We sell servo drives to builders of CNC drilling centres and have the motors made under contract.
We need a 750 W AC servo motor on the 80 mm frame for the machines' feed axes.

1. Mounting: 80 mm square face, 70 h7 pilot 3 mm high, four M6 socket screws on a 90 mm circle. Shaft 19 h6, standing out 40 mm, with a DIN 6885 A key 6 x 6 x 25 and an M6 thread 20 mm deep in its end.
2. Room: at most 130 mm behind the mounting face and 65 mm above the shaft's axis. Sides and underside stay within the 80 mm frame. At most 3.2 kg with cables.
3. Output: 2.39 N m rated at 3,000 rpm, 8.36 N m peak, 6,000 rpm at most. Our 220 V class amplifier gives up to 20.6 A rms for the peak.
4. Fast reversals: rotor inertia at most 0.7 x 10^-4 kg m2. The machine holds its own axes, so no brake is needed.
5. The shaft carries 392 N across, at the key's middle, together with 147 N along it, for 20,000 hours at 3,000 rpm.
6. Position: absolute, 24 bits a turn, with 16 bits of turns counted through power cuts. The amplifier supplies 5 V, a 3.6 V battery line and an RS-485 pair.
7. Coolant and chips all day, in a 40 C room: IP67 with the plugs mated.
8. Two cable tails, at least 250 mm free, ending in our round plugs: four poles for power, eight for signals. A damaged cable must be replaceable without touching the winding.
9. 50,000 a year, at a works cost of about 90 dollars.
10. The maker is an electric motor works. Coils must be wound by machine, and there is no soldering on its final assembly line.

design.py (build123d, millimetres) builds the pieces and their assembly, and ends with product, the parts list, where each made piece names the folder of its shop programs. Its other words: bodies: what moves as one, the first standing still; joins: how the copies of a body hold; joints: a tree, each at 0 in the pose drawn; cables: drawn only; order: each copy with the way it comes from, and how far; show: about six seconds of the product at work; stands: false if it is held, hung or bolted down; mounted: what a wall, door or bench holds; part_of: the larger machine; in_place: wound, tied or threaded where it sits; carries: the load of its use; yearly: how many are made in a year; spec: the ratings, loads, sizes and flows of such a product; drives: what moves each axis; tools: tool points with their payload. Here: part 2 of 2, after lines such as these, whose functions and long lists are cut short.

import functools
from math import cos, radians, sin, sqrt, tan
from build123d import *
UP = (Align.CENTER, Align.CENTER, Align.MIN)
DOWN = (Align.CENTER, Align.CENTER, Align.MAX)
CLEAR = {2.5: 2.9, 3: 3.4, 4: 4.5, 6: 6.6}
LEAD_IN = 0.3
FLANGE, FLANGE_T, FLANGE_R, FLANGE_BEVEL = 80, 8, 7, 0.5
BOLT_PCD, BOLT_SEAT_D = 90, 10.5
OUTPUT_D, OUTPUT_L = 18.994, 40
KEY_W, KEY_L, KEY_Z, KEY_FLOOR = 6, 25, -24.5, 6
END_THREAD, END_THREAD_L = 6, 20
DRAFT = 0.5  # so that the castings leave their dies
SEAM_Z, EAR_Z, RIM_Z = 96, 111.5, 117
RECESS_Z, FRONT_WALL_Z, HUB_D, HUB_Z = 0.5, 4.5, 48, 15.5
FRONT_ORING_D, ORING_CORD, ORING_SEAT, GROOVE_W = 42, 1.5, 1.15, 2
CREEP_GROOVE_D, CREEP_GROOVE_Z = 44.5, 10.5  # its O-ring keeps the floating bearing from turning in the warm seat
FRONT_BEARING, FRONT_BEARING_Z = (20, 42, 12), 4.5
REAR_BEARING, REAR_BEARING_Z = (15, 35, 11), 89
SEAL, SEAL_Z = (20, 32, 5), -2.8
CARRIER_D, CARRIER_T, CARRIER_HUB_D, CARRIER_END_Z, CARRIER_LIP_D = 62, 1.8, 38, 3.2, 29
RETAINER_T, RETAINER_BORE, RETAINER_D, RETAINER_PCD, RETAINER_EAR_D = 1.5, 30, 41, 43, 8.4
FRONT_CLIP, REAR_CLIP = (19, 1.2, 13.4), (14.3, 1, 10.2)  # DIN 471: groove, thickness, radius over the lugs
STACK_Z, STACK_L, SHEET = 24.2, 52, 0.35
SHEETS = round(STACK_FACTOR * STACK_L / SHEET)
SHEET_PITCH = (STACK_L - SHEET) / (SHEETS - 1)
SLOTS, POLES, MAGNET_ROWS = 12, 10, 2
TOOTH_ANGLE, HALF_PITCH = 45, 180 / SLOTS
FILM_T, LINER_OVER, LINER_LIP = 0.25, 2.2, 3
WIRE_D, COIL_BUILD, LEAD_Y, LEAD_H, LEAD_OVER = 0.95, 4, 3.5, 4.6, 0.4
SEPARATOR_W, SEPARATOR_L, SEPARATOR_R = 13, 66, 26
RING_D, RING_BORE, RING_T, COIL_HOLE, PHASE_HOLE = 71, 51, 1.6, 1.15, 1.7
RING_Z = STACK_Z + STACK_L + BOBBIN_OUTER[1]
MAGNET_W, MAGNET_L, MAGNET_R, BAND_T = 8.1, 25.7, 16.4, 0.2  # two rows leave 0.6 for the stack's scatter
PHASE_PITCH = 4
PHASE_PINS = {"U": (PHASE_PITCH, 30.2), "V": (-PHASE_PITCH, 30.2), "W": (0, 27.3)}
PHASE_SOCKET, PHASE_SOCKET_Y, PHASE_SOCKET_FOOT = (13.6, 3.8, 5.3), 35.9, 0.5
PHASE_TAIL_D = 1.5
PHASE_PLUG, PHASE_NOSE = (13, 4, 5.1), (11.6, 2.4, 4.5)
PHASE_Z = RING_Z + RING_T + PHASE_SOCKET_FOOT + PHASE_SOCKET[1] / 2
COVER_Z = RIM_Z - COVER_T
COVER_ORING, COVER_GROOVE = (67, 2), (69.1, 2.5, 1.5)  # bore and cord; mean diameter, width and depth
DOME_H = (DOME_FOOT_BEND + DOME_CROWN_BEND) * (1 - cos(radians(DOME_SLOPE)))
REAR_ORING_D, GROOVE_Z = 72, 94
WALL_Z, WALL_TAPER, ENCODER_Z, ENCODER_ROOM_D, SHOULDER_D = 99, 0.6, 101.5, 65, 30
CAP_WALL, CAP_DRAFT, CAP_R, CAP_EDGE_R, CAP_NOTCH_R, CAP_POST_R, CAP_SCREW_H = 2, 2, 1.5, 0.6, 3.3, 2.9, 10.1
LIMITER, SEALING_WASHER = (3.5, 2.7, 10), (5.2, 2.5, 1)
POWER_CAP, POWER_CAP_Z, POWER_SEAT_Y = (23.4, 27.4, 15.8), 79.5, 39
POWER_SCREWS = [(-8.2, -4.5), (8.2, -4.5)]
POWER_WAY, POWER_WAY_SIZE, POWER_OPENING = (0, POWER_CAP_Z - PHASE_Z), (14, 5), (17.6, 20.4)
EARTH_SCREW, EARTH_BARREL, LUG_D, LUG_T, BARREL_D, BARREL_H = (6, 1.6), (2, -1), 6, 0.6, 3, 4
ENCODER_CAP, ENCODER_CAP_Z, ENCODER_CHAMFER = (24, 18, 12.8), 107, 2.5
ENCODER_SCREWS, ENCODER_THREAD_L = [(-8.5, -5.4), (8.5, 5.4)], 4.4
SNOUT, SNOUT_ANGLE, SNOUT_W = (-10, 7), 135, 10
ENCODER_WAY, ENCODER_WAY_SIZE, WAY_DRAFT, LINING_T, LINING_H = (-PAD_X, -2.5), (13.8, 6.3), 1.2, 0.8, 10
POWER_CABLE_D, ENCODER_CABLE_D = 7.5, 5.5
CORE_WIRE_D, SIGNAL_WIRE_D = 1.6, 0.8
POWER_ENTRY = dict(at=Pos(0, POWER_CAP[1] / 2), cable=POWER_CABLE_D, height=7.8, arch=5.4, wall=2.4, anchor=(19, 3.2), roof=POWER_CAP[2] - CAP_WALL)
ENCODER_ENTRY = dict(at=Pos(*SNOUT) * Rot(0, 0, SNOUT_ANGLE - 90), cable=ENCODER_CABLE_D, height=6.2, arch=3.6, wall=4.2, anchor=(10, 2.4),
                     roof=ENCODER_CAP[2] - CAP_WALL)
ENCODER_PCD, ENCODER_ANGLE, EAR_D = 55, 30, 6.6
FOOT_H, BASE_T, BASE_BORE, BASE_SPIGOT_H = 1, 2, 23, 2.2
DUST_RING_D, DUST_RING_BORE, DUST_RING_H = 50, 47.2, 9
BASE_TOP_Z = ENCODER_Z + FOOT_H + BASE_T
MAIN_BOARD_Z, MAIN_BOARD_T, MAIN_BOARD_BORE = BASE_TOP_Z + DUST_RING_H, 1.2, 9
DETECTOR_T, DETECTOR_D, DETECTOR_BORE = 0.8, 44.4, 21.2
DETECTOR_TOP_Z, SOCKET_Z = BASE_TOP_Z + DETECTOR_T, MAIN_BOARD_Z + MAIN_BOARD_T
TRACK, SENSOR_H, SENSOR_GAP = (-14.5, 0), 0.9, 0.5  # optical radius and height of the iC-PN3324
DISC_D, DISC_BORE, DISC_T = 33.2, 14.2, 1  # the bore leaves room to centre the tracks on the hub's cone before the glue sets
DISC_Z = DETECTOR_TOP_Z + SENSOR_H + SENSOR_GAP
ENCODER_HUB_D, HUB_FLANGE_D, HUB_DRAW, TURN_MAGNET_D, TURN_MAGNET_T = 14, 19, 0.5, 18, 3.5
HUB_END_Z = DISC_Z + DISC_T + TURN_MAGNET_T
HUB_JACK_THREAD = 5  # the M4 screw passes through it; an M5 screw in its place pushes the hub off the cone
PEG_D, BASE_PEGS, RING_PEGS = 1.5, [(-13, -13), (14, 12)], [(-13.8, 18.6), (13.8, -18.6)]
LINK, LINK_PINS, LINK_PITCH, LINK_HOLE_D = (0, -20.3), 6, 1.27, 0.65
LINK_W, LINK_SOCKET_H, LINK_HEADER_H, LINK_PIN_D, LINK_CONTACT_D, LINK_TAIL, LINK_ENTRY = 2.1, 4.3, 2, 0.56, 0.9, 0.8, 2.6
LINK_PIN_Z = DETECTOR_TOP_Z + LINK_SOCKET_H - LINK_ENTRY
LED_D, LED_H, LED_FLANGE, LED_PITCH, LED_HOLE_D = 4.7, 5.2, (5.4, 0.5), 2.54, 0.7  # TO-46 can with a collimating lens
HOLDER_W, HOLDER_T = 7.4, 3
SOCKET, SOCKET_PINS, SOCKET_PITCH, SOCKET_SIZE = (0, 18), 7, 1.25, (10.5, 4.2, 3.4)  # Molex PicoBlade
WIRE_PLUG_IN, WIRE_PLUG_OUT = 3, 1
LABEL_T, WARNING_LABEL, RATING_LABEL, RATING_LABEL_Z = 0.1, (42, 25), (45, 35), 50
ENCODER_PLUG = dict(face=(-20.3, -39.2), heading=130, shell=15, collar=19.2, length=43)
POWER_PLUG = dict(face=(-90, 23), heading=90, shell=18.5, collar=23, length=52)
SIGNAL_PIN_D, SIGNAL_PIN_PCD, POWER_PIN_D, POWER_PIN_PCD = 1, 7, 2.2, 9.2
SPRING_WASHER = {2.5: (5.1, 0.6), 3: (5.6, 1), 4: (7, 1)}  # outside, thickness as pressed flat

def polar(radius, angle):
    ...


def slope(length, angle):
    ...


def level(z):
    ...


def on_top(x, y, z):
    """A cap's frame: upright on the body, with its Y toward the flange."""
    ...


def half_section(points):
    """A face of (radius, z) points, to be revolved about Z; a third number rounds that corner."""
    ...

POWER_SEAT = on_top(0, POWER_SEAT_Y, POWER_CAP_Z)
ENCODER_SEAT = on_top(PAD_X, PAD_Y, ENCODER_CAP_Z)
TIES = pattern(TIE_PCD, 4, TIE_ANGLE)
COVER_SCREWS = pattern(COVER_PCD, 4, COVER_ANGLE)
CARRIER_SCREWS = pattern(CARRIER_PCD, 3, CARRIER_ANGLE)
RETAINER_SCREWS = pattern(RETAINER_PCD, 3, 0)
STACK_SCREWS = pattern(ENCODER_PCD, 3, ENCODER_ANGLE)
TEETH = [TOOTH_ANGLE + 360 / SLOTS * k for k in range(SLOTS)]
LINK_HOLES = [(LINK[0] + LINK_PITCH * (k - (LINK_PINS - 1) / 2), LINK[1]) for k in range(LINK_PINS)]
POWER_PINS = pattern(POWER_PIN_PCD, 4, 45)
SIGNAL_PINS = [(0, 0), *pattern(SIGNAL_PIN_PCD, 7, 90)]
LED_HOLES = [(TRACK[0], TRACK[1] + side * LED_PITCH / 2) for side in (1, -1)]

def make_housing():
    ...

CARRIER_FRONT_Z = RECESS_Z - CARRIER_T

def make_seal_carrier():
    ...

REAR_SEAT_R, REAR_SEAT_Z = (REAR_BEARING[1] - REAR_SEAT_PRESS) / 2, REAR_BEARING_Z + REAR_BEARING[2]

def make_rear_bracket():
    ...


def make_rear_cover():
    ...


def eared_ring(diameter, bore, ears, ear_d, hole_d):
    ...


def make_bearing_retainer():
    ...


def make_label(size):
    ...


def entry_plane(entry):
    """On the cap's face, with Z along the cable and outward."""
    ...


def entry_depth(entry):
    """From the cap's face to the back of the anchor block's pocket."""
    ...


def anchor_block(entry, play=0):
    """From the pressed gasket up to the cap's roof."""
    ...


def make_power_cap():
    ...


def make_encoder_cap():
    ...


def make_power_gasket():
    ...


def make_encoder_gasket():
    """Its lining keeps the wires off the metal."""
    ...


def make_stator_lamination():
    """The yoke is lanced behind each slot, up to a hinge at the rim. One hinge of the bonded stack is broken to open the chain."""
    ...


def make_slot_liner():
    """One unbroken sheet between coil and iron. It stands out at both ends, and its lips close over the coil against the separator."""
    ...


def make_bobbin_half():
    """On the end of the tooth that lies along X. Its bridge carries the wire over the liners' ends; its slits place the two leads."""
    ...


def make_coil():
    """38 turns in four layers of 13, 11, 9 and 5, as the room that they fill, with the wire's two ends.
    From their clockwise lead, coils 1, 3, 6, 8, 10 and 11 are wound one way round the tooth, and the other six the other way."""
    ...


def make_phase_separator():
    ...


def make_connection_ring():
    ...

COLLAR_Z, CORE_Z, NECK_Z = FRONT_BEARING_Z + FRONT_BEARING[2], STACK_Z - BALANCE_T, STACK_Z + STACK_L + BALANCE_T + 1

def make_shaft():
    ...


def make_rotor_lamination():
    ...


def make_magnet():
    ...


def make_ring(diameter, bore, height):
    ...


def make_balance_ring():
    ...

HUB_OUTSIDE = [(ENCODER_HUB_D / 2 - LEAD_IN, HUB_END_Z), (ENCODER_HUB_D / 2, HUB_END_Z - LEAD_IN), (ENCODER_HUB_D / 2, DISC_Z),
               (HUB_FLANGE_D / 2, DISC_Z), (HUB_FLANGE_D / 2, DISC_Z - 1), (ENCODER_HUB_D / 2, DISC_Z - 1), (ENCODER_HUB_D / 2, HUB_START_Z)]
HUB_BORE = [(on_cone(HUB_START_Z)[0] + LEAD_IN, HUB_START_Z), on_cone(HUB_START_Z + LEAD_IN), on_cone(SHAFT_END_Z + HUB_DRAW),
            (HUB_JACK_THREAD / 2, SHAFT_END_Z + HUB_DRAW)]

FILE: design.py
def make_encoder_hub():
    with BuildPart() as hub:
        revolve(half_section([*HUB_OUTSIDE, *HUB_BORE, (HUB_JACK_THREAD / 2, HUB_END_Z)]), Axis.Z)
    return hub.part


def make_encoder_base():
    under = BASE_TOP_Z - BASE_T
    with BuildPart() as base:
        extrude(level(under) * eared_ring(DUST_RING_D, BASE_BORE, STACK_SCREWS, EAR_D, CLEAR[2.5]), BASE_T)
        with BuildSketch(level(under)):  # three small feet pass little of the winding's heat
            with Locations(STACK_SCREWS):
                Circle(EAR_D / 2 - 0.5)
                Circle(CLEAR[2.5] / 2, mode=Mode.SUBTRACT)
        extrude(amount=-FOOT_H)
        with BuildSketch(level(under)):  # pilot, with play to centre the detector under the disc
            Circle(SHOULDER_D / 2 - 0.15)
            Circle(SHOULDER_D / 2 - 1.5, mode=Mode.SUBTRACT)
        extrude(amount=-BASE_SPIGOT_H)
        chamfer(base.edges().group_by(Axis.Z)[0].sort_by(SortBy.LENGTH)[-1], LEAD_IN)
        with BuildSketch(level(BASE_TOP_Z)):  # pilot of the dust ring, pegs of the detector board
            Circle(DUST_RING_BORE / 2 - 0.1)
            Circle(DUST_RING_BORE / 2 - 1.1, mode=Mode.SUBTRACT)
            with Locations(BASE_PEGS):
                Circle(PEG_D / 2)
        extrude(amount=1)
        with BuildSketch(level(under)):  # room for the link's pins
            with Locations(LINK):
                SlotOverall(LINK_PINS * LINK_PITCH + 1, 2)
        extrude(amount=BASE_T, mode=Mode.SUBTRACT)
    return base.part


def make_dust_ring():
    inner, outer, lean = DUST_RING_BORE / 2, DUST_RING_D / 2, slope(DUST_RING_H, 1)
    with BuildPart() as ring:
        revolve(half_section([(inner, BASE_TOP_Z), (outer - lean, BASE_TOP_Z), (outer, MAIN_BOARD_Z), (inner - lean, MAIN_BOARD_Z)]), Axis.Z)
        with Locations([(x, y, BASE_TOP_Z) for x, y in STACK_SCREWS]):
            Cone(EAR_D / 2 - 0.2 - lean, EAR_D / 2 - 0.2, DUST_RING_H, align=UP)
            Cone(CLEAR[2.5] / 2 + lean, CLEAR[2.5] / 2, DUST_RING_H, align=UP, mode=Mode.SUBTRACT)
        with BuildSketch(level(MAIN_BOARD_Z)):  # the LED's holder reaches over the track
            with Locations(TRACK):
                Circle(HOLDER_W / 2)
                Rectangle(inner + TRACK[0] + 0.5, HOLDER_W, align=(Align.MAX, Align.CENTER))
        extrude(amount=-HOLDER_T)
        with BuildSketch(level(MAIN_BOARD_Z)):
            with Locations(RING_PEGS):
                Circle(PEG_D / 2 + 0.7)
        extrude(amount=-2)
        with Locations([(x, y, MAIN_BOARD_Z) for x, y in RING_PEGS]):
            Cylinder(PEG_D / 2, MAIN_BOARD_T, align=UP)
        with Locations((*TRACK, MAIN_BOARD_Z)):
            CounterBoreHole(LED_D / 2 + 0.05, LED_FLANGE[0] / 2 + 0.1, LED_FLANGE[1] + 0.1)
    return ring.part


def make_detector_board():
    with BuildPart() as board:
        add(make_ring(DETECTOR_D, DETECTOR_BORE, DETECTOR_T))
        with Locations(BASE_PEGS):
            Hole(PEG_D / 2 + 0.05)
        with Locations(LINK_HOLES):
            Hole(LINK_HOLE_D / 2)
    return board.part


def main_board_outline():
    return eared_ring(DUST_RING_D, MAIN_BOARD_BORE, STACK_SCREWS, EAR_D, 2.7)


def make_main_board():
    with BuildPart() as board:
        extrude(main_board_outline(), MAIN_BOARD_T)
        with Locations(RING_PEGS):
            Hole(PEG_D / 2 + 0.05)
        with Locations(LINK_HOLES):
            Hole(LINK_HOLE_D / 2)
        with Locations(LED_HOLES):
            Hole(LED_HOLE_D / 2)
    return board.part


# ---------------------------------------------------------------- bought parts

def make_screw(kind, thread, length):
    head_d, head_h = {("ISO4762", 4): (7, 4), ("ISO7045", 2.5): (5, 2.1), ("ISO7045", 3): (5.6, 2.4),
                      ("ISO7380", 3): (5.7, 1.65), ("ISO7380", 4): (7.6, 2.2)}[kind, thread]
    with BuildPart() as screw:
        Cylinder(head_d / 2, head_h, align=UP)
        fillet(screw.edges().sort_by(Axis.Z)[-1], head_h * {"ISO4762": 0.1, "ISO7045": 0.55, "ISO7380": 0.85}[kind])
        Cylinder(thread / 2, length, align=DOWN)
        chamfer(screw.edges().sort_by(Axis.Z)[0], 0.12 * thread)
        with BuildSketch(level(head_h)):
            if kind == "ISO7045":
                Rectangle(1.1 * thread, 0.25 * thread)
                Rectangle(0.25 * thread, 1.1 * thread)
            else:
                RegularPolygon(thread * (0.375 if kind == "ISO4762" else 0.32), 6, major_radius=False)
        extrude(amount=-0.55 * head_h, mode=Mode.SUBTRACT)
    return screw.part


def make_spring_washer(thread):
    diameter, thickness = SPRING_WASHER[thread]
    with BuildPart() as washer:
        add(make_ring(diameter, thread + 0.1, thickness))
        Box(diameter, 0.2, 4, align=(Align.MIN, Align.CENTER, Align.CENTER), mode=Mode.SUBTRACT)
    return washer.part


def make_bearing_ring(size, outer):
    bore, diameter, width = size
    race = bore + 0.32 * (diameter - bore)
    with BuildPart() as ring:
        add(make_ring(diameter, race + 0.6, width) if outer else make_ring(race, bore, width))
        chamfer(ring.edges().filter_by(GeomType.CIRCLE).group_by(SortBy.RADIUS)[-1 if outer else 0], 0.3)
    return ring.part


def make_circlip(size):
    groove, thickness, lug_r = size
    with BuildPart() as clip:
        with BuildSketch():
            with Locations((0, 0.5)):
                Circle(groove / 2 + 2)
            with Locations([(side * 2.2, 2 - lug_r) for side in (1, -1)]):
                Circle(1.7)
                Circle(0.75, mode=Mode.SUBTRACT)
            Circle(groove / 2, mode=Mode.SUBTRACT)
            Rectangle(1.2, lug_r, align=(Align.CENTER, Align.MAX), mode=Mode.SUBTRACT)
        extrude(amount=thickness)
    return clip.part


def make_wave_washer():
    """Three waves, as pressed between the seal carrier and the bearing's outer ring."""
    strip, height = 0.5, FRONT_BEARING_Z - CARRIER_END_Z + 0.2
    rims = [Edge.make_spline([Vector(*polar(r, a), (height - strip) * (1 - cos(radians(3 * a))) / 2) for a in range(0, 360, 10)], periodic=True)
            for r in (17, 20.5)]
    with BuildPart() as washer:
        extrude(Face.make_surface_from_curves(*rims), strip, dir=(0, 0, 1))
    return washer.part


def make_o_ring(bore, cord=ORING_CORD):
    with BuildPart() as ring:
        Torus((bore + cord) / 2, cord / 2)
    return ring.part


def make_shaft_seal():
    """Closed at z = 0, with its lip toward +Z."""
    lip, case, width = SEAL[0] / 2 - 0.15, SEAL[1] / 2 + 0.1, SEAL[2]
    with BuildPart() as seal:
        revolve(half_section([(lip + 0.5, 0), (case, 0), (case, width), (case - 1.2, width), (case - 1.2, 1.2), (lip + 1.8, 1.2),
                              (lip + 2.2, width - 1), (lip + 0.8, width - 1), (lip, width - 2.2), (lip + 0.8, 2)]), Axis.Z)
    return seal.part


def make_key():
    with BuildPart() as key:
        with BuildSketch():
            SlotOverall(KEY_L, KEY_W, rotation=90)
        extrude(amount=KEY_W)
    return key.part


def make_strain_relief(entry):
    """A hard block, moulded onto the jacket. In its pocket it takes the cable's pull, push and twist."""
    with BuildPart() as relief:
        add(anchor_block(entry))
        with Locations(entry_plane(entry)):
            Hole(entry["cable"] / 2)
    return relief.part


def make_earth_lug():
    with BuildPart() as lug:
        with BuildSketch():
            SlotCenterPoint(((EARTH_SCREW[0] + EARTH_BARREL[0]) / 2, (EARTH_SCREW[1] + EARTH_BARREL[1]) / 2), EARTH_BARREL, BARREL_D)
            with Locations(EARTH_SCREW):
                Circle(LUG_D / 2)
                Circle(1.6, mode=Mode.SUBTRACT)
        extrude(amount=LUG_T)
        with BuildSketch(level(LUG_T)):
            with Locations(EARTH_BARREL):
                Circle(BARREL_D / 2)
                Circle(CORE_WIRE_D / 2 + 0.05, mode=Mode.SUBTRACT)
        extrude(amount=BARREL_H - LUG_T)
    return lug.part


PHASE_FACE = on_top(0, PHASE_SOCKET_Y, PHASE_Z)


def phase_nose():
    """Two cut corners key it."""
    with BuildPart() as nose:
        with BuildSketch(PHASE_FACE) as section:
            Rectangle(*PHASE_NOSE[:2])
            chamfer(section.vertices().group_by(Axis.Y)[0], 0.8)
        extrude(amount=-PHASE_NOSE[2])
    return nose.part


def make_phase_socket():
    """Right-angled. Its three tails stand open behind the body, where the iron reaches them from the rear."""
    width, height, length = PHASE_SOCKET
    with BuildPart() as socket:
        with Locations(PHASE_FACE):
            Box(width, height, length, align=DOWN)
        with Locations((0, PHASE_SOCKET_Y - length / 2, RING_Z + RING_T)):
            Box(PHASE_PITCH, length, PHASE_SOCKET_FOOT, align=UP)
        for x, y in PHASE_PINS.values():
            with Locations((x, y, PHASE_Z + PHASE_TAIL_D / 2)):
                Cylinder(PHASE_TAIL_D / 2, PHASE_Z + PHASE_TAIL_D / 2 - RING_Z + LEAD_OVER, align=DOWN)
                Box(PHASE_TAIL_D, PHASE_SOCKET_Y - length - y, PHASE_TAIL_D, align=(Align.CENTER, Align.MIN, Align.MAX))
        add(phase_nose(), mode=Mode.SUBTRACT)
    return socket.part


def make_phase_plug():
    with BuildPart() as plug:
        with BuildSketch(PHASE_FACE):
            SlotOverall(*PHASE_PLUG[:2])
        extrude(amount=PHASE_PLUG[2])
        add(phase_nose())
        with Locations(PHASE_FACE.offset(PHASE_PLUG[2])), GridLocations(PHASE_PITCH, 0, len(PHASE_PINS), 1):
            Hole(CORE_WIRE_D / 2 + 0.1, 1)
    return plug.part


def make_link_strip(height, hole_d):
    with BuildPart() as strip:
        Box(LINK_PINS * LINK_PITCH + 0.4, LINK_W, height, align=UP)
        with GridLocations(LINK_PITCH, 0, LINK_PINS, 1):
            Hole(hole_d / 2 - 0.01)
    return strip.part


def make_link_contact():
    with BuildPart() as contact:
        Cylinder(LINK_CONTACT_D / 2, LINK_SOCKET_H, align=UP)
        Cylinder(LINK_PIN_D / 2, DETECTOR_T + LINK_TAIL, align=DOWN)
        with Locations((0, 0, LINK_SOCKET_H)):
            Hole(LINK_PIN_D / 2, LINK_ENTRY + 1)
    return contact.part


def make_link_pin():
    with BuildPart() as pin:
        Cylinder(LINK_PIN_D / 2, SOCKET_Z + LINK_TAIL - LINK_PIN_Z, align=UP)
    return pin.part


def make_led():
    with BuildPart() as led:
        Cylinder(LED_D / 2, LED_H, align=DOWN)
        fillet(led.edges().sort_by(Axis.Z)[0], 1.8)
        Cylinder(LED_FLANGE[0] / 2, LED_FLANGE[1], align=DOWN)
        with Locations((0, LED_PITCH / 2), (0, -LED_PITCH / 2)):
            Cylinder(0.22, MAIN_BOARD_T + 0.8, align=UP)
    return led.part


def make_socket():
    w, l, h = SOCKET_SIZE
    with BuildPart() as socket:
        Box(w, l, h, align=UP)
        with Locations((0, l / 2, h / 2)):
            Box(w - 1, 2 * WIRE_PLUG_IN, h - 1, mode=Mode.SUBTRACT)
    return socket.part


def make_wire_plug():
    w, l, h = SOCKET_SIZE
    with BuildPart() as plug:
        with Locations((0, l / 2, h / 2)):
            Box(w - 1, WIRE_PLUG_IN, h - 1, align=(Align.CENTER, Align.MAX, Align.CENTER))
            Box(w, WIRE_PLUG_OUT, h - 0.2, align=(Align.CENTER, Align.MIN, Align.CENTER))
    return plug.part


PLUG_WELL, PIN_ROOT = 8, 4


def make_round_plug(size, cable_d, pins, pin_d, cross_walls):
    """Shell, collar, ribbed sleeve, hexagon and gland nut; the face is at z = 0."""
    k, l, shell = size["collar"] / ENCODER_PLUG["collar"], size["length"] / ENCODER_PLUG["length"], size["shell"] / 2
    with BuildPart() as plug:
        revolve(half_section([(0, 0), (shell - 0.3, 0), (shell, 0.3), (shell, 6 * l), (8.3 * k, 6 * l), (8.3 * k, 23 * l), (7.2 * k, 25 * l),
                              (6 * k, 25 * l), (6 * k, 34 * l), (7.4 * k, 34 * l), (7.4 * k, 41 * l), (5 * k, 43 * l), (0, 43 * l)]), Axis.Z)
        with BuildSketch(level(6 * l)):
            Circle(size["collar"] / 2)
            RegularPolygon(9.2 * k, 8, major_radius=False, mode=Mode.INTERSECT)
        extrude(amount=3 * l)
        for start, end, radius, count, width in ((9, 17.5, 8.3, 8, 3.6), (34, 40.5, 7.4, 10, 2.6)):
            with Locations((0, 0, start * l)), PolarLocations(radius * k, count):
                Box(1.1 * k, width * k, (end - start) * l, align=UP)
        with BuildSketch(level(25 * l)):
            RegularPolygon(8 * k, 6, rotation=15)
        extrude(amount=7.5 * l)
        with BuildSketch():
            Circle(shell - 1.3)
            with Locations((0, shell - 1.3)):  # key
                Rectangle(1.6, 1.6, mode=Mode.SUBTRACT)
            if cross_walls:
                Rectangle(2 * shell, 1, mode=Mode.SUBTRACT)
                Rectangle(1, 2 * shell, mode=Mode.SUBTRACT)
        extrude(amount=PLUG_WELL, mode=Mode.SUBTRACT)
        with Locations(pins):
            Cylinder(pin_d / 2 - 0.01, PLUG_WELL + PIN_ROOT, align=UP, mode=Mode.SUBTRACT)
        with Locations((0, 0, size["length"])):
            Cylinder(cable_d / 2, 6, align=DOWN, mode=Mode.SUBTRACT)
    return plug.part


def make_pin(diameter):
    with BuildPart() as pin:
        Cylinder(diameter / 2, PLUG_WELL + PIN_ROOT - 1, align=DOWN)
        fillet(pin.edges().sort_by(Axis.Z)[0], 0.4 * diameter)
    return pin.part


def lying(size):
    way = Vector(*polar(1, size["heading"]))
    return Location(Plane(origin=(*size["face"], size["collar"] / 2), x_dir=Vector(0, 0, 1).cross(way), z_dir=way))


# ---------------------------------------------------------------- assembly

MOTOR = Location((0, RIM_Z, FLANGE / 2), (90, 0, 0))
POWER_CAP_AT, ENCODER_CAP_AT = MOTOR * Location(POWER_SEAT), MOTOR * Location(ENCODER_SEAT)
STACK_MIDDLE = STACK_Z + STACK_L / 2


def at(z, xy=(0, 0), turn=0):
    return MOTOR * Pos(*xy, z) * Rot(0, 0, turn)


def from_front(z, xy=(0, 0)):
    return at(z, xy) * Rot(0, 180, 0)


if __name__ == "__main__":
    stator_lamination, rotor_lamination = make_stator_lamination(), make_rotor_lamination()
    bobbin_half, liner, coil, separator = make_bobbin_half(), make_slot_liner(), make_coil(), make_phase_separator()
    magnet, balance_ring = make_magnet(), make_balance_ring()
    tie_screw, cover_screw = make_screw("ISO4762", 4, 25), make_screw("ISO7045", 2.5, 6)
    cap_screw, encoder_screw = make_screw("ISO7045", 2.5, 14), make_screw("ISO7045", 2.5, 20)
    carrier_screw, retainer_screw = make_screw("ISO7380", 3, 8), make_screw("ISO7045", 3, 6)
    tie_washer, small_washer = make_spring_washer(4), make_spring_washer(2.5)
    signal_pin, power_pin, link_pin = make_pin(SIGNAL_PIN_D), make_pin(POWER_PIN_D), make_link_pin()
    link_contact, sealing_washer, limiter = make_link_contact(), make_ring(*SEALING_WASHER), make_ring(*LIMITER)
    small_t = SPRING_WASHER[2.5][1]

    assembly = Compound(children=[
        at(0) * make_housing(),  # Housing-1
        at(0) * make_rear_bracket(),  # Rear bracket-1
        at(0) * make_rear_cover(),  # Rear cover-1
        at(0) * make_seal_carrier(),  # Seal carrier-1
        POWER_CAP_AT * make_power_cap(),  # Power cap-1
        ENCODER_CAP_AT * make_encoder_cap(),  # Encoder cap-1
        POWER_CAP_AT * make_power_gasket(),  # Power gasket-1
        ENCODER_CAP_AT * make_encoder_gasket(),  # Encoder gasket-1
        POWER_CAP_AT * make_strain_relief(POWER_ENTRY),  # Power strain relief-1
        ENCODER_CAP_AT * make_strain_relief(ENCODER_ENTRY),  # Encoder strain relief-1
        at(RIM_Z + DOME_H) * make_label(WARNING_LABEL),  # Warning label-1
        at(RATING_LABEL_Z, (slope(RATING_LABEL_Z, DRAFT) - FLANGE / 2, 0)) * Rot(0, DRAFT - 90, 0) * make_label(RATING_LABEL),  # Rating label-1
        *[at(STACK_Z + SHEET_PITCH * k) * stator_lamination for k in range(SHEETS)],  # Stator lamination
        *[at(STACK_MIDDLE, turn=a) * Rot(flip, 0, 0) * Pos(0, 0, STACK_L / 2) * bobbin_half for flip in (0, 180) for a in TEETH],  # Bobbin half
        *[at(STACK_MIDDLE, turn=a) * Rot(flip, 0, 0) * liner for flip in (0, 180) for a in TEETH],  # Slot liner
        *[at(STACK_MIDDLE, turn=a) * coil for a in TEETH],  # Coil
        *[at(STACK_MIDDLE, turn=a + HALF_PITCH) * Pos(SEPARATOR_R, FILM_T / 2, 0) * Rot(90, 0, 0) * separator for a in TEETH],  # Phase separator
        at(RING_Z) * make_connection_ring(),  # Connection ring-1
        at(0) * make_phase_socket(),  # Phase socket-1
        at(0) * make_phase_plug(),  # Phase plug-1
        at(0) * make_shaft(),  # Shaft-1
        MOTOR * Location(on_top(0, KEY_FLOOR, KEY_Z)) * make_key(),  # Key-1
        *[at(STACK_Z + SHEET_PITCH * k) * rotor_lamination for k in range(SHEETS)],  # Rotor lamination
        *[at(z) * balance_ring for z in (CORE_Z, STACK_Z + STACK_L)],  # Balance ring
        *[at(z, turn=90 + 360 / POLES * k) * magnet for z in (STACK_Z, STACK_Z + STACK_L - MAGNET_L) for k in range(POLES)],  # Magnet
        at(STACK_Z) * make_ring(2 * (MAGNET_R + BAND_T), 2 * MAGNET_R, STACK_L),  # Magnet band-1
        at(FRONT_BEARING_Z) * make_bearing_ring(FRONT_BEARING, False),  # Front bearing inner ring-1
        at(FRONT_BEARING_Z) * make_bearing_ring(FRONT_BEARING, True),  # Front bearing outer ring-1
        at(REAR_BEARING_Z) * make_bearing_ring(REAR_BEARING, False),  # Rear bearing inner ring-1
        at(REAR_BEARING_Z) * make_bearing_ring(REAR_BEARING, True),  # Rear bearing outer ring-1
        at(FRONT_BEARING_Z - FRONT_CLIP[1]) * make_circlip(FRONT_CLIP),  # Front circlip-1
        at(REAR_SEAT_Z) * make_circlip(REAR_CLIP),  # Rear circlip-1
        at(CARRIER_END_Z - 0.1) * make_wave_washer(),  # Wave washer-1
        from_front(SEAL_Z + SEAL[2]) * make_shaft_seal(),  # Shaft seal-1
        at(RECESS_Z + ORING_SEAT / 2) * make_o_ring(FRONT_ORING_D),  # Carrier O-ring-1
        at(GROOVE_Z) * make_o_ring(REAR_ORING_D),  # Bracket O-ring-1
        at(CREEP_GROOVE_Z) * make_o_ring(FRONT_ORING_D),  # Bearing O-ring-1
        at(COVER_Z - COVER_GROOVE[2] / 2) * make_o_ring(*COVER_ORING),  # Cover O-ring-1
        at(REAR_BEARING_Z - RETAINER_T) * make_bearing_retainer(),  # Bearing retainer-1
        POWER_CAP_AT * make_earth_lug(),  # Earth lug-1
        POWER_CAP_AT * Pos(*EARTH_SCREW, LUG_T) * make_spring_washer(3),  # Earth washer-1
        POWER_CAP_AT * Pos(*EARTH_SCREW, LUG_T + SPRING_WASHER[3][1]) * make_screw("ISO7045", 3, 5),  # Earth screw-1
        at(0) * make_encoder_base(),  # Encoder base-1
        at(BASE_TOP_Z) * make_detector_board(),  # Detector board-1
        at(DETECTOR_TOP_Z, LINK) * make_link_strip(LINK_SOCKET_H, LINK_CONTACT_D),  # Link socket-1
        *[at(DETECTOR_TOP_Z, xy) * link_contact for xy in LINK_HOLES],  # Link contact
        at(MAIN_BOARD_Z - LINK_HEADER_H, LINK) * make_link_strip(LINK_HEADER_H, LINK_PIN_D),  # Link header-1
        *[at(LINK_PIN_Z, xy) * link_pin for xy in LINK_HOLES],  # Link pin
        at(0) * make_encoder_hub(),  # Encoder hub-1
        at(DISC_Z) * make_ring(DISC_D, DISC_BORE, DISC_T),  # Code disc-1
        at(DISC_Z + DISC_T) * make_ring(TURN_MAGNET_D, DISC_BORE, TURN_MAGNET_T),  # Turn magnet-1
        at(HUB_END_Z) * make_spring_washer(4),  # Hub washer-1
        at(HUB_END_Z + SPRING_WASHER[4][1]) * make_screw("ISO7380", 4, 10),  # Hub screw-1
        at(0) * make_dust_ring(),  # Dust ring-1
        at(MAIN_BOARD_Z) * make_main_board(),  # Main board-1
        at(MAIN_BOARD_Z, TRACK) * make_led(),  # Encoder LED-1
        at(SOCKET_Z, SOCKET) * make_socket(),  # Encoder socket-1
        at(SOCKET_Z, SOCKET) * make_wire_plug(),  # Encoder wire plug-1
        *[at(SOCKET_Z, xy) * encoder_screw for xy in STACK_SCREWS],  # Encoder screw
        *[from_front(REAR_BEARING_Z - RETAINER_T, xy) * retainer_screw for xy in RETAINER_SCREWS],  # Retainer screw
        *[from_front(CARRIER_FRONT_Z, xy) * carrier_screw for xy in CARRIER_SCREWS],  # Carrier screw
        *[at(EAR_Z, xy) * tie_washer for xy in TIES],  # Tie washer
        *[at(EAR_Z + SPRING_WASHER[4][1], xy) * tie_screw for xy in TIES],  # Tie screw
        *[at(RIM_Z, xy) * small_washer for xy in COVER_SCREWS],  # Cover washer
        *[at(RIM_Z + small_t, xy) * cover_screw for xy in COVER_SCREWS],  # Cover screw
        *[POWER_CAP_AT * Pos(*xy) * limiter for xy in POWER_SCREWS],  # Cap sleeve
        *[ENCODER_CAP_AT * Pos(*xy) * limiter for xy in ENCODER_SCREWS],  # Cap sleeve
        *[POWER_CAP_AT * Pos(*xy, CAP_SCREW_H) * sealing_washer for xy in POWER_SCREWS],  # Sealing washer
        *[ENCODER_CAP_AT * Pos(*xy, CAP_SCREW_H) * small_washer for xy in ENCODER_SCREWS],  # Cap washer
        *[POWER_CAP_AT * Pos(*xy, CAP_SCREW_H + SEALING_WASHER[2]) * cap_screw for xy in POWER_SCREWS],  # Cap screw
        *[ENCODER_CAP_AT * Pos(*xy, CAP_SCREW_H + small_t) * cap_screw for xy in ENCODER_SCREWS],  # Cap screw
        lying(POWER_PLUG) * make_round_plug(POWER_PLUG, POWER_CABLE_D, POWER_PINS, POWER_PIN_D, True),  # Power plug-1
        *[lying(POWER_PLUG) * Pos(*xy, PLUG_WELL + PIN_ROOT) * power_pin for xy in POWER_PINS],  # Power pin

        lying(ENCODER_PLUG) * make_round_plug(ENCODER_PLUG, ENCODER_CABLE_D, SIGNAL_PINS, SIGNAL_PIN_D, False),  # Encoder plug-1
        *[lying(ENCODER_PLUG) * Pos(*xy, PLUG_WELL + PIN_ROOT) * signal_pin for xy in SIGNAL_PINS],  # Signal pin
    ])


# ---------------------------------------------------------------- product

def copies(name, count):
    return [f"{name}-{k + 1}" for k in range(count)]


def world(place, point):
    return [round(v, 2) for v in (place * Pos(*point)).position]


def cable(d, finish, place, points, ways):
    turned = Location((0, 0, 0), place.orientation)
    return {"d": d, "finish": finish, "through": [["frame", world(place, p), world(turned, way.normalized())] for p, way in zip(points, ways)]}


def jacket(d, points, start, end):
    """A free cable, smoothly through points; it leaves along start and arrives along end."""
    points = [Vector(p) for p in points]
    between = [(b - a).normalized() + (c - b).normalized() for a, b, c in zip(points, points[1:], points[2:])]
    return cable(d, "black rubber", Location(), points, [Vector(start), *between, Vector(end)])


def wire(d, colour, place, corners):
    """A wire from corner to corner, with bends of just over three diameters' radius."""
    corners, radius = [Vector(c) for c in corners], 3.15 * d
    legs = [(b - a).normalized() for a, b in zip(corners, corners[1:])]
    points, ways = [corners[0]], [legs[0]]
    for corner, before, after in zip(corners[1:], legs, legs[1:]):
        half = before.get_angle(after) / 2
        reach, sag = slope(radius, half), radius / cos(radians(half)) - radius
        points += [corner - before * reach, corner + (after - before).normalized() * sag, corner + after * reach]
        ways += [before, before + after, after]
    return cable(d, f"{colour} plastic", place, [*points, corners[-1]], [*ways, legs[-1]])


def along_entry(place, entry):
    """The jacket's end behind its anchor block, and the point where it leaves the cap."""
    return [world(place * Location(entry_plane(entry)), (0, 0, depth)) for depth in (-entry_depth(entry), 1)]


def power_core(colour, side, tier, end, splay=False):
    """From the jacket's end, along the cap and down into its terminal."""
    x, y, z = side * (CORE_WIRE_D + 0.1) / 2, POWER_CAP[1] / 2 - entry_depth(POWER_ENTRY), POWER_ENTRY["height"] + tier * (CORE_WIRE_D + 0.1) / 2
    apart = [(x, y - 1.8, z), (end[0], y - 6, z)] if splay else []
    return wire(CORE_WIRE_D, colour, POWER_CAP_AT, [(x, y, z), *apart, (*end[:2], z), end])


def into_plug(phase):
    return PHASE_PINS[phase][0], POWER_WAY[1], PHASE_SOCKET_Y + PHASE_PLUG[2] - POWER_SEAT_Y - 1


def signal_wire(k, colour):
    """From the main board's plug, past the board's rim, up through the pad, into the jacket's end in the cap."""
    n, tier, z = k - (SOCKET_PINS - 1) / 2, 0.45 * (-1) ** k, SOCKET_Z + SOCKET_SIZE[2] / 2
    x, beside_rim, way_z = SOCKET[0] + SOCKET_PITCH * n, DUST_RING_D / 2 + 2.5, ENCODER_CAP_Z - ENCODER_WAY[1]
    end = (Location(ENCODER_SEAT) * Location(entry_plane(ENCODER_ENTRY)) * Pos(0.55 * n, tier, -entry_depth(ENCODER_ENTRY))).position
    return wire(SIGNAL_WIRE_D, colour, MOTOR, [(x, SOCKET[1] + SOCKET_SIZE[1] / 2 + WIRE_PLUG_OUT, z), (x, beside_rim, z), (x, beside_rim, way_z),
                                               (x, end.Y, way_z), end])


def behind(size, depth=0):
    return world(lying(size), (0, 0, size["length"] + depth))


LEFT_FRONT = (*polar(1, SNOUT_ANGLE), 0)
FRONT, REAR, ABOVE = [0, 1, 0], [0, -1, 0], [0, 0, 1]
STATOR_SHEETS, ROTOR_SHEETS = copies("Stator lamination", SHEETS), copies("Rotor lamination", SHEETS)
BOBBINS, LINERS = copies("Bobbin half", 2 * SLOTS), copies("Slot liner", 2 * SLOTS)
COILS, SEPARATORS = copies("Coil", SLOTS), copies("Phase separator", SLOTS)
MAGNETS = copies("Magnet", MAGNET_ROWS * POLES)
POWER_CONTACTS, SIGNAL_CONTACTS = copies("Power pin", len(POWER_PINS)), copies("Signal pin", len(SIGNAL_PINS))
SOCKET_CONTACTS, HEADER_PINS = copies("Link contact", LINK_PINS), copies("Link pin", LINK_PINS)
POWER_PLUG_NAME = "waterproof round plug, 4 pins, 500 V 25 A, IP67"
ENCODER_PLUG_NAME = "waterproof round plug, 8 pins, 30 V 2 A, IP67"
LINK_SOCKET_NAME, LINK_HEADER_NAME = "socket strip 1 x 6, 1.27 mm pitch, 125 C", "pin header 1 x 6, 1.27 mm pitch, 125 C"
SIGNAL_CONNECTOR_NAME = "Molex PicoBlade connector, 7 poles, 1.25 mm pitch, keyed, 105 C"
PHASE_CONNECTOR_NAME = "motor connector, 3 poles, 4 mm pitch, keyed, 500 V, 15 A, 30 A peak, 150 C"


def made(folder, material, finish, **more):
    return {"folder": folder, "material": material, "finish": finish, **more}


def bought(name, material, finish, grams, **more):
    return {"bought": name, "material": material, "finish": finish, "grams": grams, **more}


def black(name):
    return {"bought": name, "finish": "blackened steel"}


def spring_washer(thread):
    return bought(f"spring washer DIN 7980 M{thread}, captive", "spring steel", "blackened steel", 0.1)


def put(names, way=None, travel=None):
    return {"put": names if isinstance(names, list) else [names], **({"from": way, "travel": travel} if way else {})}


def outward(angle):
    x, z = polar(1, angle)
    return [round(x, 4), 0, round(z, 4)]


product = {
    "name": "AC servo motor, 750 W, 80 mm flange",
    "yearly": 50000,
    "part_of": "CNC drilling centre",
    "stands": False,
    "mounted": ["Housing-1"],
    "pieces": {
        "Housing": made("housing", "aluminium A380", "black paint"),
        "Rear bracket": made("rear_bracket", "aluminium A380", "black paint"),
        "Seal carrier": made("seal_carrier", "aluminium A380", "black paint"),
        "Rear cover": made("rear_cover", "steel DC01", "black paint"),
        "Power cap": made("power_cap", "PA6-GF30 V0", "black plastic"),
        "Encoder cap": made("encoder_cap", "PA6-GF30 V0", "black plastic"),
        "Power gasket": made("power_gasket", "rubber NBR", "black rubber"),
        "Encoder gasket": made("encoder_gasket", "rubber NBR", "black rubber"),
        "Warning label": made("warning_label", "PET", "#c8ccd2 plastic"),
        "Rating label": made("rating_label", "PET", "#c8ccd2 plastic"),
        "Stator lamination": made("stator_lamination", "electrical steel M270-35A", "steel"),
        "Rotor lamination": made("rotor_lamination", "electrical steel M270-35A", "steel"),
        "Bobbin half": made("bobbin_half", "PBT-GF30 V0", "#e6dfc8 plastic"),
        "Phase separator": made("phase_separator", "PET", "white plastic"),
        "Connection ring": made("connection_ring", "FR4", "green"),
        "Shaft": made("shaft", "steel C45", "steel"),
        "Balance ring": made("balance_ring", "brass C360", "brass"),
        "Bearing retainer": made("bearing_retainer", "steel DC01", "zinc steel"),
        "Encoder base": made("encoder_base", "PPS-GF40", "black plastic"),
        "Dust ring": made("dust_ring", "PPS-GF40", "black plastic"),
        "Encoder hub": made("encoder_hub", "stainless steel 430", "steel"),  # grows with heat as the glass disc and the shaft do
        "Detector board": made("detector_board", "FR4", "green"),
        "Main board": made("main_board", "FR4", "green"),
        "Coil": bought("enamelled copper wire 0.95 mm, class 180, 38 turns", "copper", "copper", 34),
        "Slot liner": bought("aramid slot insulation paper 0.25 x 26, class 180, fed from the reel at the winder", "aramid paper", "#efe6c8 plastic", 0.36),
        "Magnet": bought("loaf magnet NdFeB N42SH 8.1 x 2.9 x 25.7, nickel plated", "NdFeB", "nickel", 4.3),
        "Magnet band": bought("glass banding tape 0.2 mm, resin-rich", "glass fibre", "#d9c98a plastic", 2.2),
        "Key": bought("parallel key DIN 6885 A 6 x 6 x 25", "steel C45", "steel", 6.7),
        "Front bearing inner ring": {"bought": "BEARING 6004"},
        "Front bearing outer ring": {"bought": "BEARING 6004"},
        "Rear bearing inner ring": {"bought": "BEARING 6202"},
        "Rear bearing outer ring": {"bought": "BEARING 6202"},
        "Front circlip": bought("circlip DIN 471 20 x 1.2", "spring steel", "blackened steel", 1.3, flexible=True),
        "Rear circlip": bought("circlip DIN 471 15 x 1", "spring steel", "blackened steel", 0.7, flexible=True),
        "Wave washer": bought("wave spring washer 34 x 41 x 0.5, 2.5 high free, 80 N fitted", "spring steel", "blackened steel", 1.6, flexible=True),
        "Shaft seal": bought("shaft seal DIN 3760 20 x 32 x 5 FKM", "rubber FKM", "#5a3524 rubber", 4.5),
        "Carrier O-ring": {"bought": f"ORING {FRONT_ORING_D}x{ORING_CORD}", "material": "rubber NBR"},
        "Bracket O-ring": {"bought": f"ORING {REAR_ORING_D}x{ORING_CORD}", "material": "rubber NBR"},
        "Bearing O-ring": {"bought": f"ORING {FRONT_ORING_D}x{ORING_CORD}", "material": "rubber NBR"},
        "Cover O-ring": {"bought": f"ORING {COVER_ORING[0]}x{COVER_ORING[1]}", "material": "rubber NBR"},
        "Power strain relief": bought("strain relief block, hard TPU, moulded onto the 7.5 mm cable", "TPU", "black plastic", 0.6),
        "Encoder strain relief": bought("strain relief block, hard TPU, moulded onto the 5.5 mm cable", "TPU", "black plastic", 0.2),
        "Phase socket": bought(PHASE_CONNECTOR_NAME, "PA6", "#eee8d5 plastic", 1.2),
        "Phase plug": bought(PHASE_CONNECTOR_NAME, "PA6", "#eee8d5 plastic", 1),
        "Cap sleeve": bought("compression limiter 3.5 x 2.7 x 10", "brass", "brass", 0.33),
        "Sealing washer": bought("bonded sealing washer M2.5, 5.2 x 1, NBR on steel, captive", "steel", "blackened steel", 0.1),
        "Earth lug": bought("ring terminal M3 for 1 mm2, angled 90 degrees, tinned", "copper", "tin", 0.35),
        "Code disc": bought("glass code disc 33.2 x 14.2 x 1, 1,024 periods, chromium tracks", "glass", "clear", 1.8),
        "Turn magnet": bought("ring magnet 18 x 14.2 x 3.5, two poles, NdFeB bonded in PPS", "NdFeB", "dark grey plastic", 1.7),
        "Encoder LED": bought("encoder LED 850 nm, point source with collimating lens, TO-46, 50 mA, 125 C", "glass", "clear", 0.3),
        "Link socket": bought(LINK_SOCKET_NAME, "PA6", "black plastic", 0.1),
        "Link contact": bought(LINK_SOCKET_NAME, "brass", "gold", 0.02),
        "Link header": bought(LINK_HEADER_NAME, "PA6", "black plastic", 0.05),
        "Link pin": bought(LINK_HEADER_NAME, "brass", "gold", 0.02),
        "Encoder socket": bought(SIGNAL_CONNECTOR_NAME, "PA6", "#eee8d5 plastic", 0.2),
        "Encoder wire plug": bought(SIGNAL_CONNECTOR_NAME, "PA6", "white plastic", 0.1),
        "Power plug": bought(POWER_PLUG_NAME, "PA6", "black plastic", 22),
        "Power pin": bought(POWER_PLUG_NAME, "brass", "gold", 0.2),
        "Encoder plug": bought(ENCODER_PLUG_NAME, "PA6", "black plastic", 13),
        "Signal pin": bought(ENCODER_PLUG_NAME, "brass", "gold", 0.05),
        "Tie screw": black("ISO4762 M4x25"),
        "Cover screw": black("ISO7045 M2.5x6"),
        "Cap screw": black("ISO7045 M2.5x14"),  # with a locking and sealing patch on the thread
        "Carrier screw": black("ISO7380 M3x8"),  # with a locking patch
        "Encoder screw": {"bought": "ISO7045 M2.5x20"},  # with a locking patch
        "Retainer screw": {"bought": "ISO7045 M3x6"},  # with a locking patch
        "Earth screw": {"bought": "ISO7045 M3x5"},
        "Hub screw": {"bought": "ISO7380 M4x10"},  # with a locking patch, as the shaft turns both ways
        "Tie washer": spring_washer(4),
        "Cover washer": spring_washer(2.5),
        "Cap washer": spring_washer(2.5),
        "Earth washer": spring_washer(3),
        "Hub washer": spring_washer(4),
    },
    "bodies": {
        "frame": ["Housing-1"],
        "rotor": ["Shaft-1", "Key-1", *ROTOR_SHEETS, *copies("Balance ring", 2), *MAGNETS, "Magnet band-1", "Front bearing inner ring-1",
                  "Rear bearing inner ring-1", "Front circlip-1", "Rear circlip-1", "Encoder hub-1", "Code disc-1", "Turn magnet-1",
                  "Hub washer-1", "Hub screw-1"],
    },
    "joins": [
        # Each stack of insulated sheets is bonded into one block.
        *[[a, b, "glue"] for stack in (STATOR_SHEETS, ROTOR_SHEETS) for a, b in zip(stack, stack[1:])],
        *[[sheet, "Housing-1", "press"] for sheet in STATOR_SHEETS],  # shrunk in as one block, with the housing at 180 C, which closes the lances
        *[[sheet, "Shaft-1", "glue"] for sheet in ROTOR_SHEETS],
        # The impregnating varnish bonds bobbins, liners, coils and separators.
        *[[bobbin, STATOR_SHEETS[-1 if k < SLOTS else 0], "glue"] for k, bobbin in enumerate(BOBBINS)],
        *[[COILS[k % SLOTS], name, "glue"] for names in (BOBBINS, LINERS) for k, name in enumerate(names)],
        *[[separator, liner, "glue"] for separator, liner in zip(SEPARATORS, LINERS)],
        *[[name, "Connection ring-1", "solder"] for name in (*COILS, "Phase socket-1")],
        *[[name, f"Balance ring-{1 + k // POLES}", "glue"] for k, name in enumerate(MAGNETS)],
        *[[name, "Magnet band-1", "glue"] for name in MAGNETS],
        *[[name, "Shaft-1", "press"] for name in ("Balance ring-1", "Balance ring-2", "Key-1", "Front bearing inner ring-1", "Rear bearing inner ring-1")],
        ["Front circlip-1", "Shaft-1", "snap"], ["Rear circlip-1", "Shaft-1", "snap"],
        ["Rear bearing outer ring-1", "Rear bracket-1", "press"], ["Shaft seal-1", "Seal carrier-1", "press"],
        ["Code disc-1", "Encoder hub-1", "glue"], ["Turn magnet-1", "Encoder hub-1", "glue"],  # with an elastic adhesive
        ["Detector board-1", "Encoder base-1", "glue"],  # changed together, as one spare
        *[join for pin in SOCKET_CONTACTS for join in ([pin, "Link socket-1", "press"], [pin, "Detector board-1", "solder"])],
        *[join for pin in HEADER_PINS for join in ([pin, "Link header-1", "press"], [pin, "Main board-1", "solder"])],
        ["Encoder LED-1", "Main board-1", "solder"], ["Encoder socket-1", "Main board-1", "solder"],
        *[[pin, "Power plug-1", "press"] for pin in POWER_CONTACTS], *[[pin, "Encoder plug-1", "press"] for pin in SIGNAL_CONTACTS],
        ["Warning label-1", "Rear cover-1", "glue"], ["Rating label-1", "Housing-1", "glue"],
    ],
    "joints": [{"name": "shaft", "type": "hinge", "on": "frame", "moves": "rotor", "at": world(MOTOR, (0, 0, 0)), "axis": FRONT}],
    # 152 turns and 0.51 ohm a phase; when hot, 0.51 N m/A and 187 V between lines at 6,000 rpm; rated 4.7 A rms at 3,000 rpm.
    "drives": [{"joint": "shaft", "by": ["Coil-1", "Magnet-1"], "rated": 2.39, "peak": 8.36, "speed": 6000 * 6, "brake": False}],
    "tools": [{"on": "Shaft-1", "at": world(MOTOR, (0, 0, KEY_Z)), "payload_kg": 40}],  # the 392 N that the shaft may carry sideways
    "carries": [{"on": ["Shaft-1"], "newtons": 392}],
    # Rails, all from the servo amplifier in the machine's cabinet, which also has the fuses, the overload trip and safe torque off:
    #   U, V, W: 220 V class, 4.7 A rms rated, 20.6 A peak; power plug, 4 x 0.75 mm2, phase plug under the cap, connection ring, twelve coils in star
    #   PE: power plug, green core, ring lug on the housing under the cap; the bare joint face and the tie screws earth the bracket
    #   5 V, 0.2 A: encoder plug, main board; feeds the detector board, which controls the LED, and two 3.3 V regulators, for RS-485 driver and processor
    #   3.6 V battery, 50 uA: encoder plug, main board; feeds the processor's regulator only while 5 V is off, to count turns
    #   D+, D-: RS-485 position data to the amplifier; the shield ends on the main board
    "cables": [
        jacket(POWER_CABLE_D, along_entry(POWER_CAP_AT, POWER_ENTRY)
               + [(-3, 67, 90.5), (-6.5, 82, 98), (-8, 102, 105), (-10, 126, 109), (-15, 154, 108), (-24, 172, 102), (-35, 183, 93),
                  (-48, 190, 79), (-60, 192, 63), (-78, 172, 34), (-90, 120, 13), behind(POWER_PLUG, 2), behind(POWER_PLUG, -6)], FRONT, REAR),
        jacket(ENCODER_CABLE_D, along_entry(ENCODER_CAP_AT, ENCODER_ENTRY)
               + [(-30, 35.5, 89.5), (-50, 59, 92), (-70, 82, 94), (-88, 99, 86), (-101, 107, 66), (-95, 100, 42), (-78, 76, 26), (-70, 42, 15),
                  (-62, 13, 11), behind(ENCODER_PLUG, 2), behind(ENCODER_PLUG, -6)], LEFT_FRONT, (*polar(-1, ENCODER_PLUG["heading"]), 0)),
        power_core("red", 1, -1, into_plug("U"), splay=True), power_core("white", -1, -1, into_plug("V"), splay=True),
        power_core("blue", -1, 1, into_plug("W")), power_core("green", 1, 1, (*EARTH_BARREL, LUG_T + 1)),
        *[signal_wire(k, colour) for k, colour in enumerate(("red", "black", "orange", "brown", "grey", "purple", "blue"))],
    ],
    "order": [
        {"group": "stator", "steps": [
            put(STATOR_SHEETS[0]), *[put(sheet, REAR, 5) for sheet in STATOR_SHEETS[1:]],
            put(BOBBINS[:SLOTS], REAR, 10), put(BOBBINS[SLOTS:], FRONT, 10),
            put(LINERS[:SLOTS], REAR, 69), put(LINERS[SLOTS:], REAR, 69),
            # With the chain laid straight, the nozzle has 12 mm between the shoes and 5 mm between full coils.
            {"put": COILS, "in_place": "wound"},
            # The coils' leads are soldered and cropped before the socket goes on, as it covers two of them.
            put(SEPARATORS, REAR, 74), put("Connection ring-1", REAR, 10), put("Phase socket-1", REAR, 10)]},
        {"group": "rotor", "steps": [
            put("Shaft-1"), put("Balance ring-1", REAR, 89), *[put(sheet, REAR, 89) for sheet in ROTOR_SHEETS], put("Balance ring-2", REAR, 35),
            *[put(name, outward(90 + 360 / POLES * k), 10) for k, name in enumerate(MAGNETS)], {"put": ["Magnet band-1"], "in_place": "wound"}]},
        {"group": "rear end", "steps": [
            put("Rear bracket-1"), put(["Rear bearing inner ring-1", "Rear bearing outer ring-1"], FRONT, 15), put("Bearing retainer-1", FRONT, 10),
            put(copies("Retainer screw", 3), FRONT, 10), put("Bracket O-ring-1", FRONT, 10), put("@rotor", FRONT, 25), put("Rear circlip-1", REAR, 20)]},
        {"group": "seal", "steps": [put("Seal carrier-1"), put("Shaft seal-1", FRONT, 10), put("Carrier O-ring-1", REAR, 10)]},
        {"group": "detector", "steps": [put("Detector board-1"), put(["Link socket-1", *SOCKET_CONTACTS], REAR, 5)]},
        {"group": "disc", "steps": [put("Encoder hub-1"), put("Code disc-1", REAR, 5), put("Turn magnet-1", REAR, 5)]},
        {"group": "encoder board", "steps": [put("Main board-1"), put("Encoder LED-1", FRONT, 5), put("Encoder socket-1", REAR, 5),
                                             put(["Link header-1", *HEADER_PINS], FRONT, 5)]},
        put("Housing-1"), put("@stator", REAR, 84),
        put("Bearing O-ring-1", FRONT, 20), put(["Front bearing inner ring-1", "Front bearing outer ring-1"], FRONT, 25),
        # The output end, under a thin fitting sleeve, is 4 mm into the front bearing before the magnets reach the core, and so guides the rotor in.
        # The press then pushes on the shaft's rear end, while the bearing's inner ring stands on a hollow anvil.
        put("@rear end", REAR, 144), put(copies("Tie washer", 4), REAR, 10), put(copies("Tie screw", 4), REAR, 35),
        put("Front circlip-1", FRONT, 50), put("Wave washer-1", FRONT, 50),
        put("@seal", FRONT, 50), put(copies("Carrier screw", 3), FRONT, 15),
        put("Encoder base-1", REAR, 20), put("@detector", REAR, 15), put("@disc", REAR, 15), put("Hub washer-1", REAR, 15), put("Hub screw-1", REAR, 20),
        put("Dust ring-1", REAR, 15), put("@encoder board", REAR, 10), put(copies("Encoder screw", 3), REAR, 20),
        # Both harnesses come finished and tested, with gasket, anchor block and plugs on.
        put("Encoder gasket-1", ABOVE, 20), put("Encoder strain relief-1", ABOVE, 15),
        {"put": ["Encoder wire plug-1"], "path": [[0, 0, 9], [0, SOCKET_Z + SOCKET_SIZE[2] / 2 - ENCODER_CAP_Z + ENCODER_WAY[1], 0], [0, 0, 35]]},
        put("Power gasket-1", ABOVE, 10), put("Power strain relief-1", ABOVE, 15),
        put("Earth lug-1", ABOVE, 15), put("Earth washer-1", ABOVE, 15), put("Earth screw-1", ABOVE, 20), put("Phase plug-1", ABOVE, 25),
        put("Power cap-1", ABOVE, 20), put("Encoder cap-1", ABOVE, 20), put(copies("Cap sleeve", 4), ABOVE, 20),
        put(copies("Sealing washer", 2) + copies("Cap washer", 2), ABOVE, 10), put(copies("Cap screw", 4), ABOVE, 25),
        put("Cover O-ring-1", REAR, 10), put("Rear cover-1", REAR, 10), put(copies("Cover washer", 4), REAR, 5), put(copies("Cover screw", 4), REAR, 12),
        put("Key-1", ABOVE, 10), put("Warning label-1", REAR, 5), put("Rating label-1", [-1, 0, 0], 5),
        put(["Power plug-1", *POWER_CONTACTS], ABOVE, 30), put(["Encoder plug-1", *SIGNAL_CONTACTS], ABOVE, 30),
    ],
    "show": [{"move": {"shaft": 90}, "seconds": 0.8}, {"move": {"shaft": 180}, "seconds": 0.8}, {"move": {"shaft": -180}, "seconds": 1.2},
             {"move": {"shaft": 1440}, "seconds": 3.2, "steady": True}],
    "spec": {
        "grams": 2900,  # with cables and varnish
        "volts": 220, "watts": 750, "ip": 67,
        "mates": [["Housing-1", f"PCD {BOLT_PCD}"], ["Shaft-1", f"M{END_THREAD}"]],
        "loads": [{"on": "Shaft-1", "newtons": 392, "way": [0, 0, -1], "at": world(MOTOR, (0, 0, KEY_Z))},
                  {"on": "Shaft-1", "newtons": 147, "way": REAR, "at": world(MOTOR, (0, 0, -OUTPUT_L))},
                  {"joint": "shaft", "newton_metres": 8.36}],
    },
}
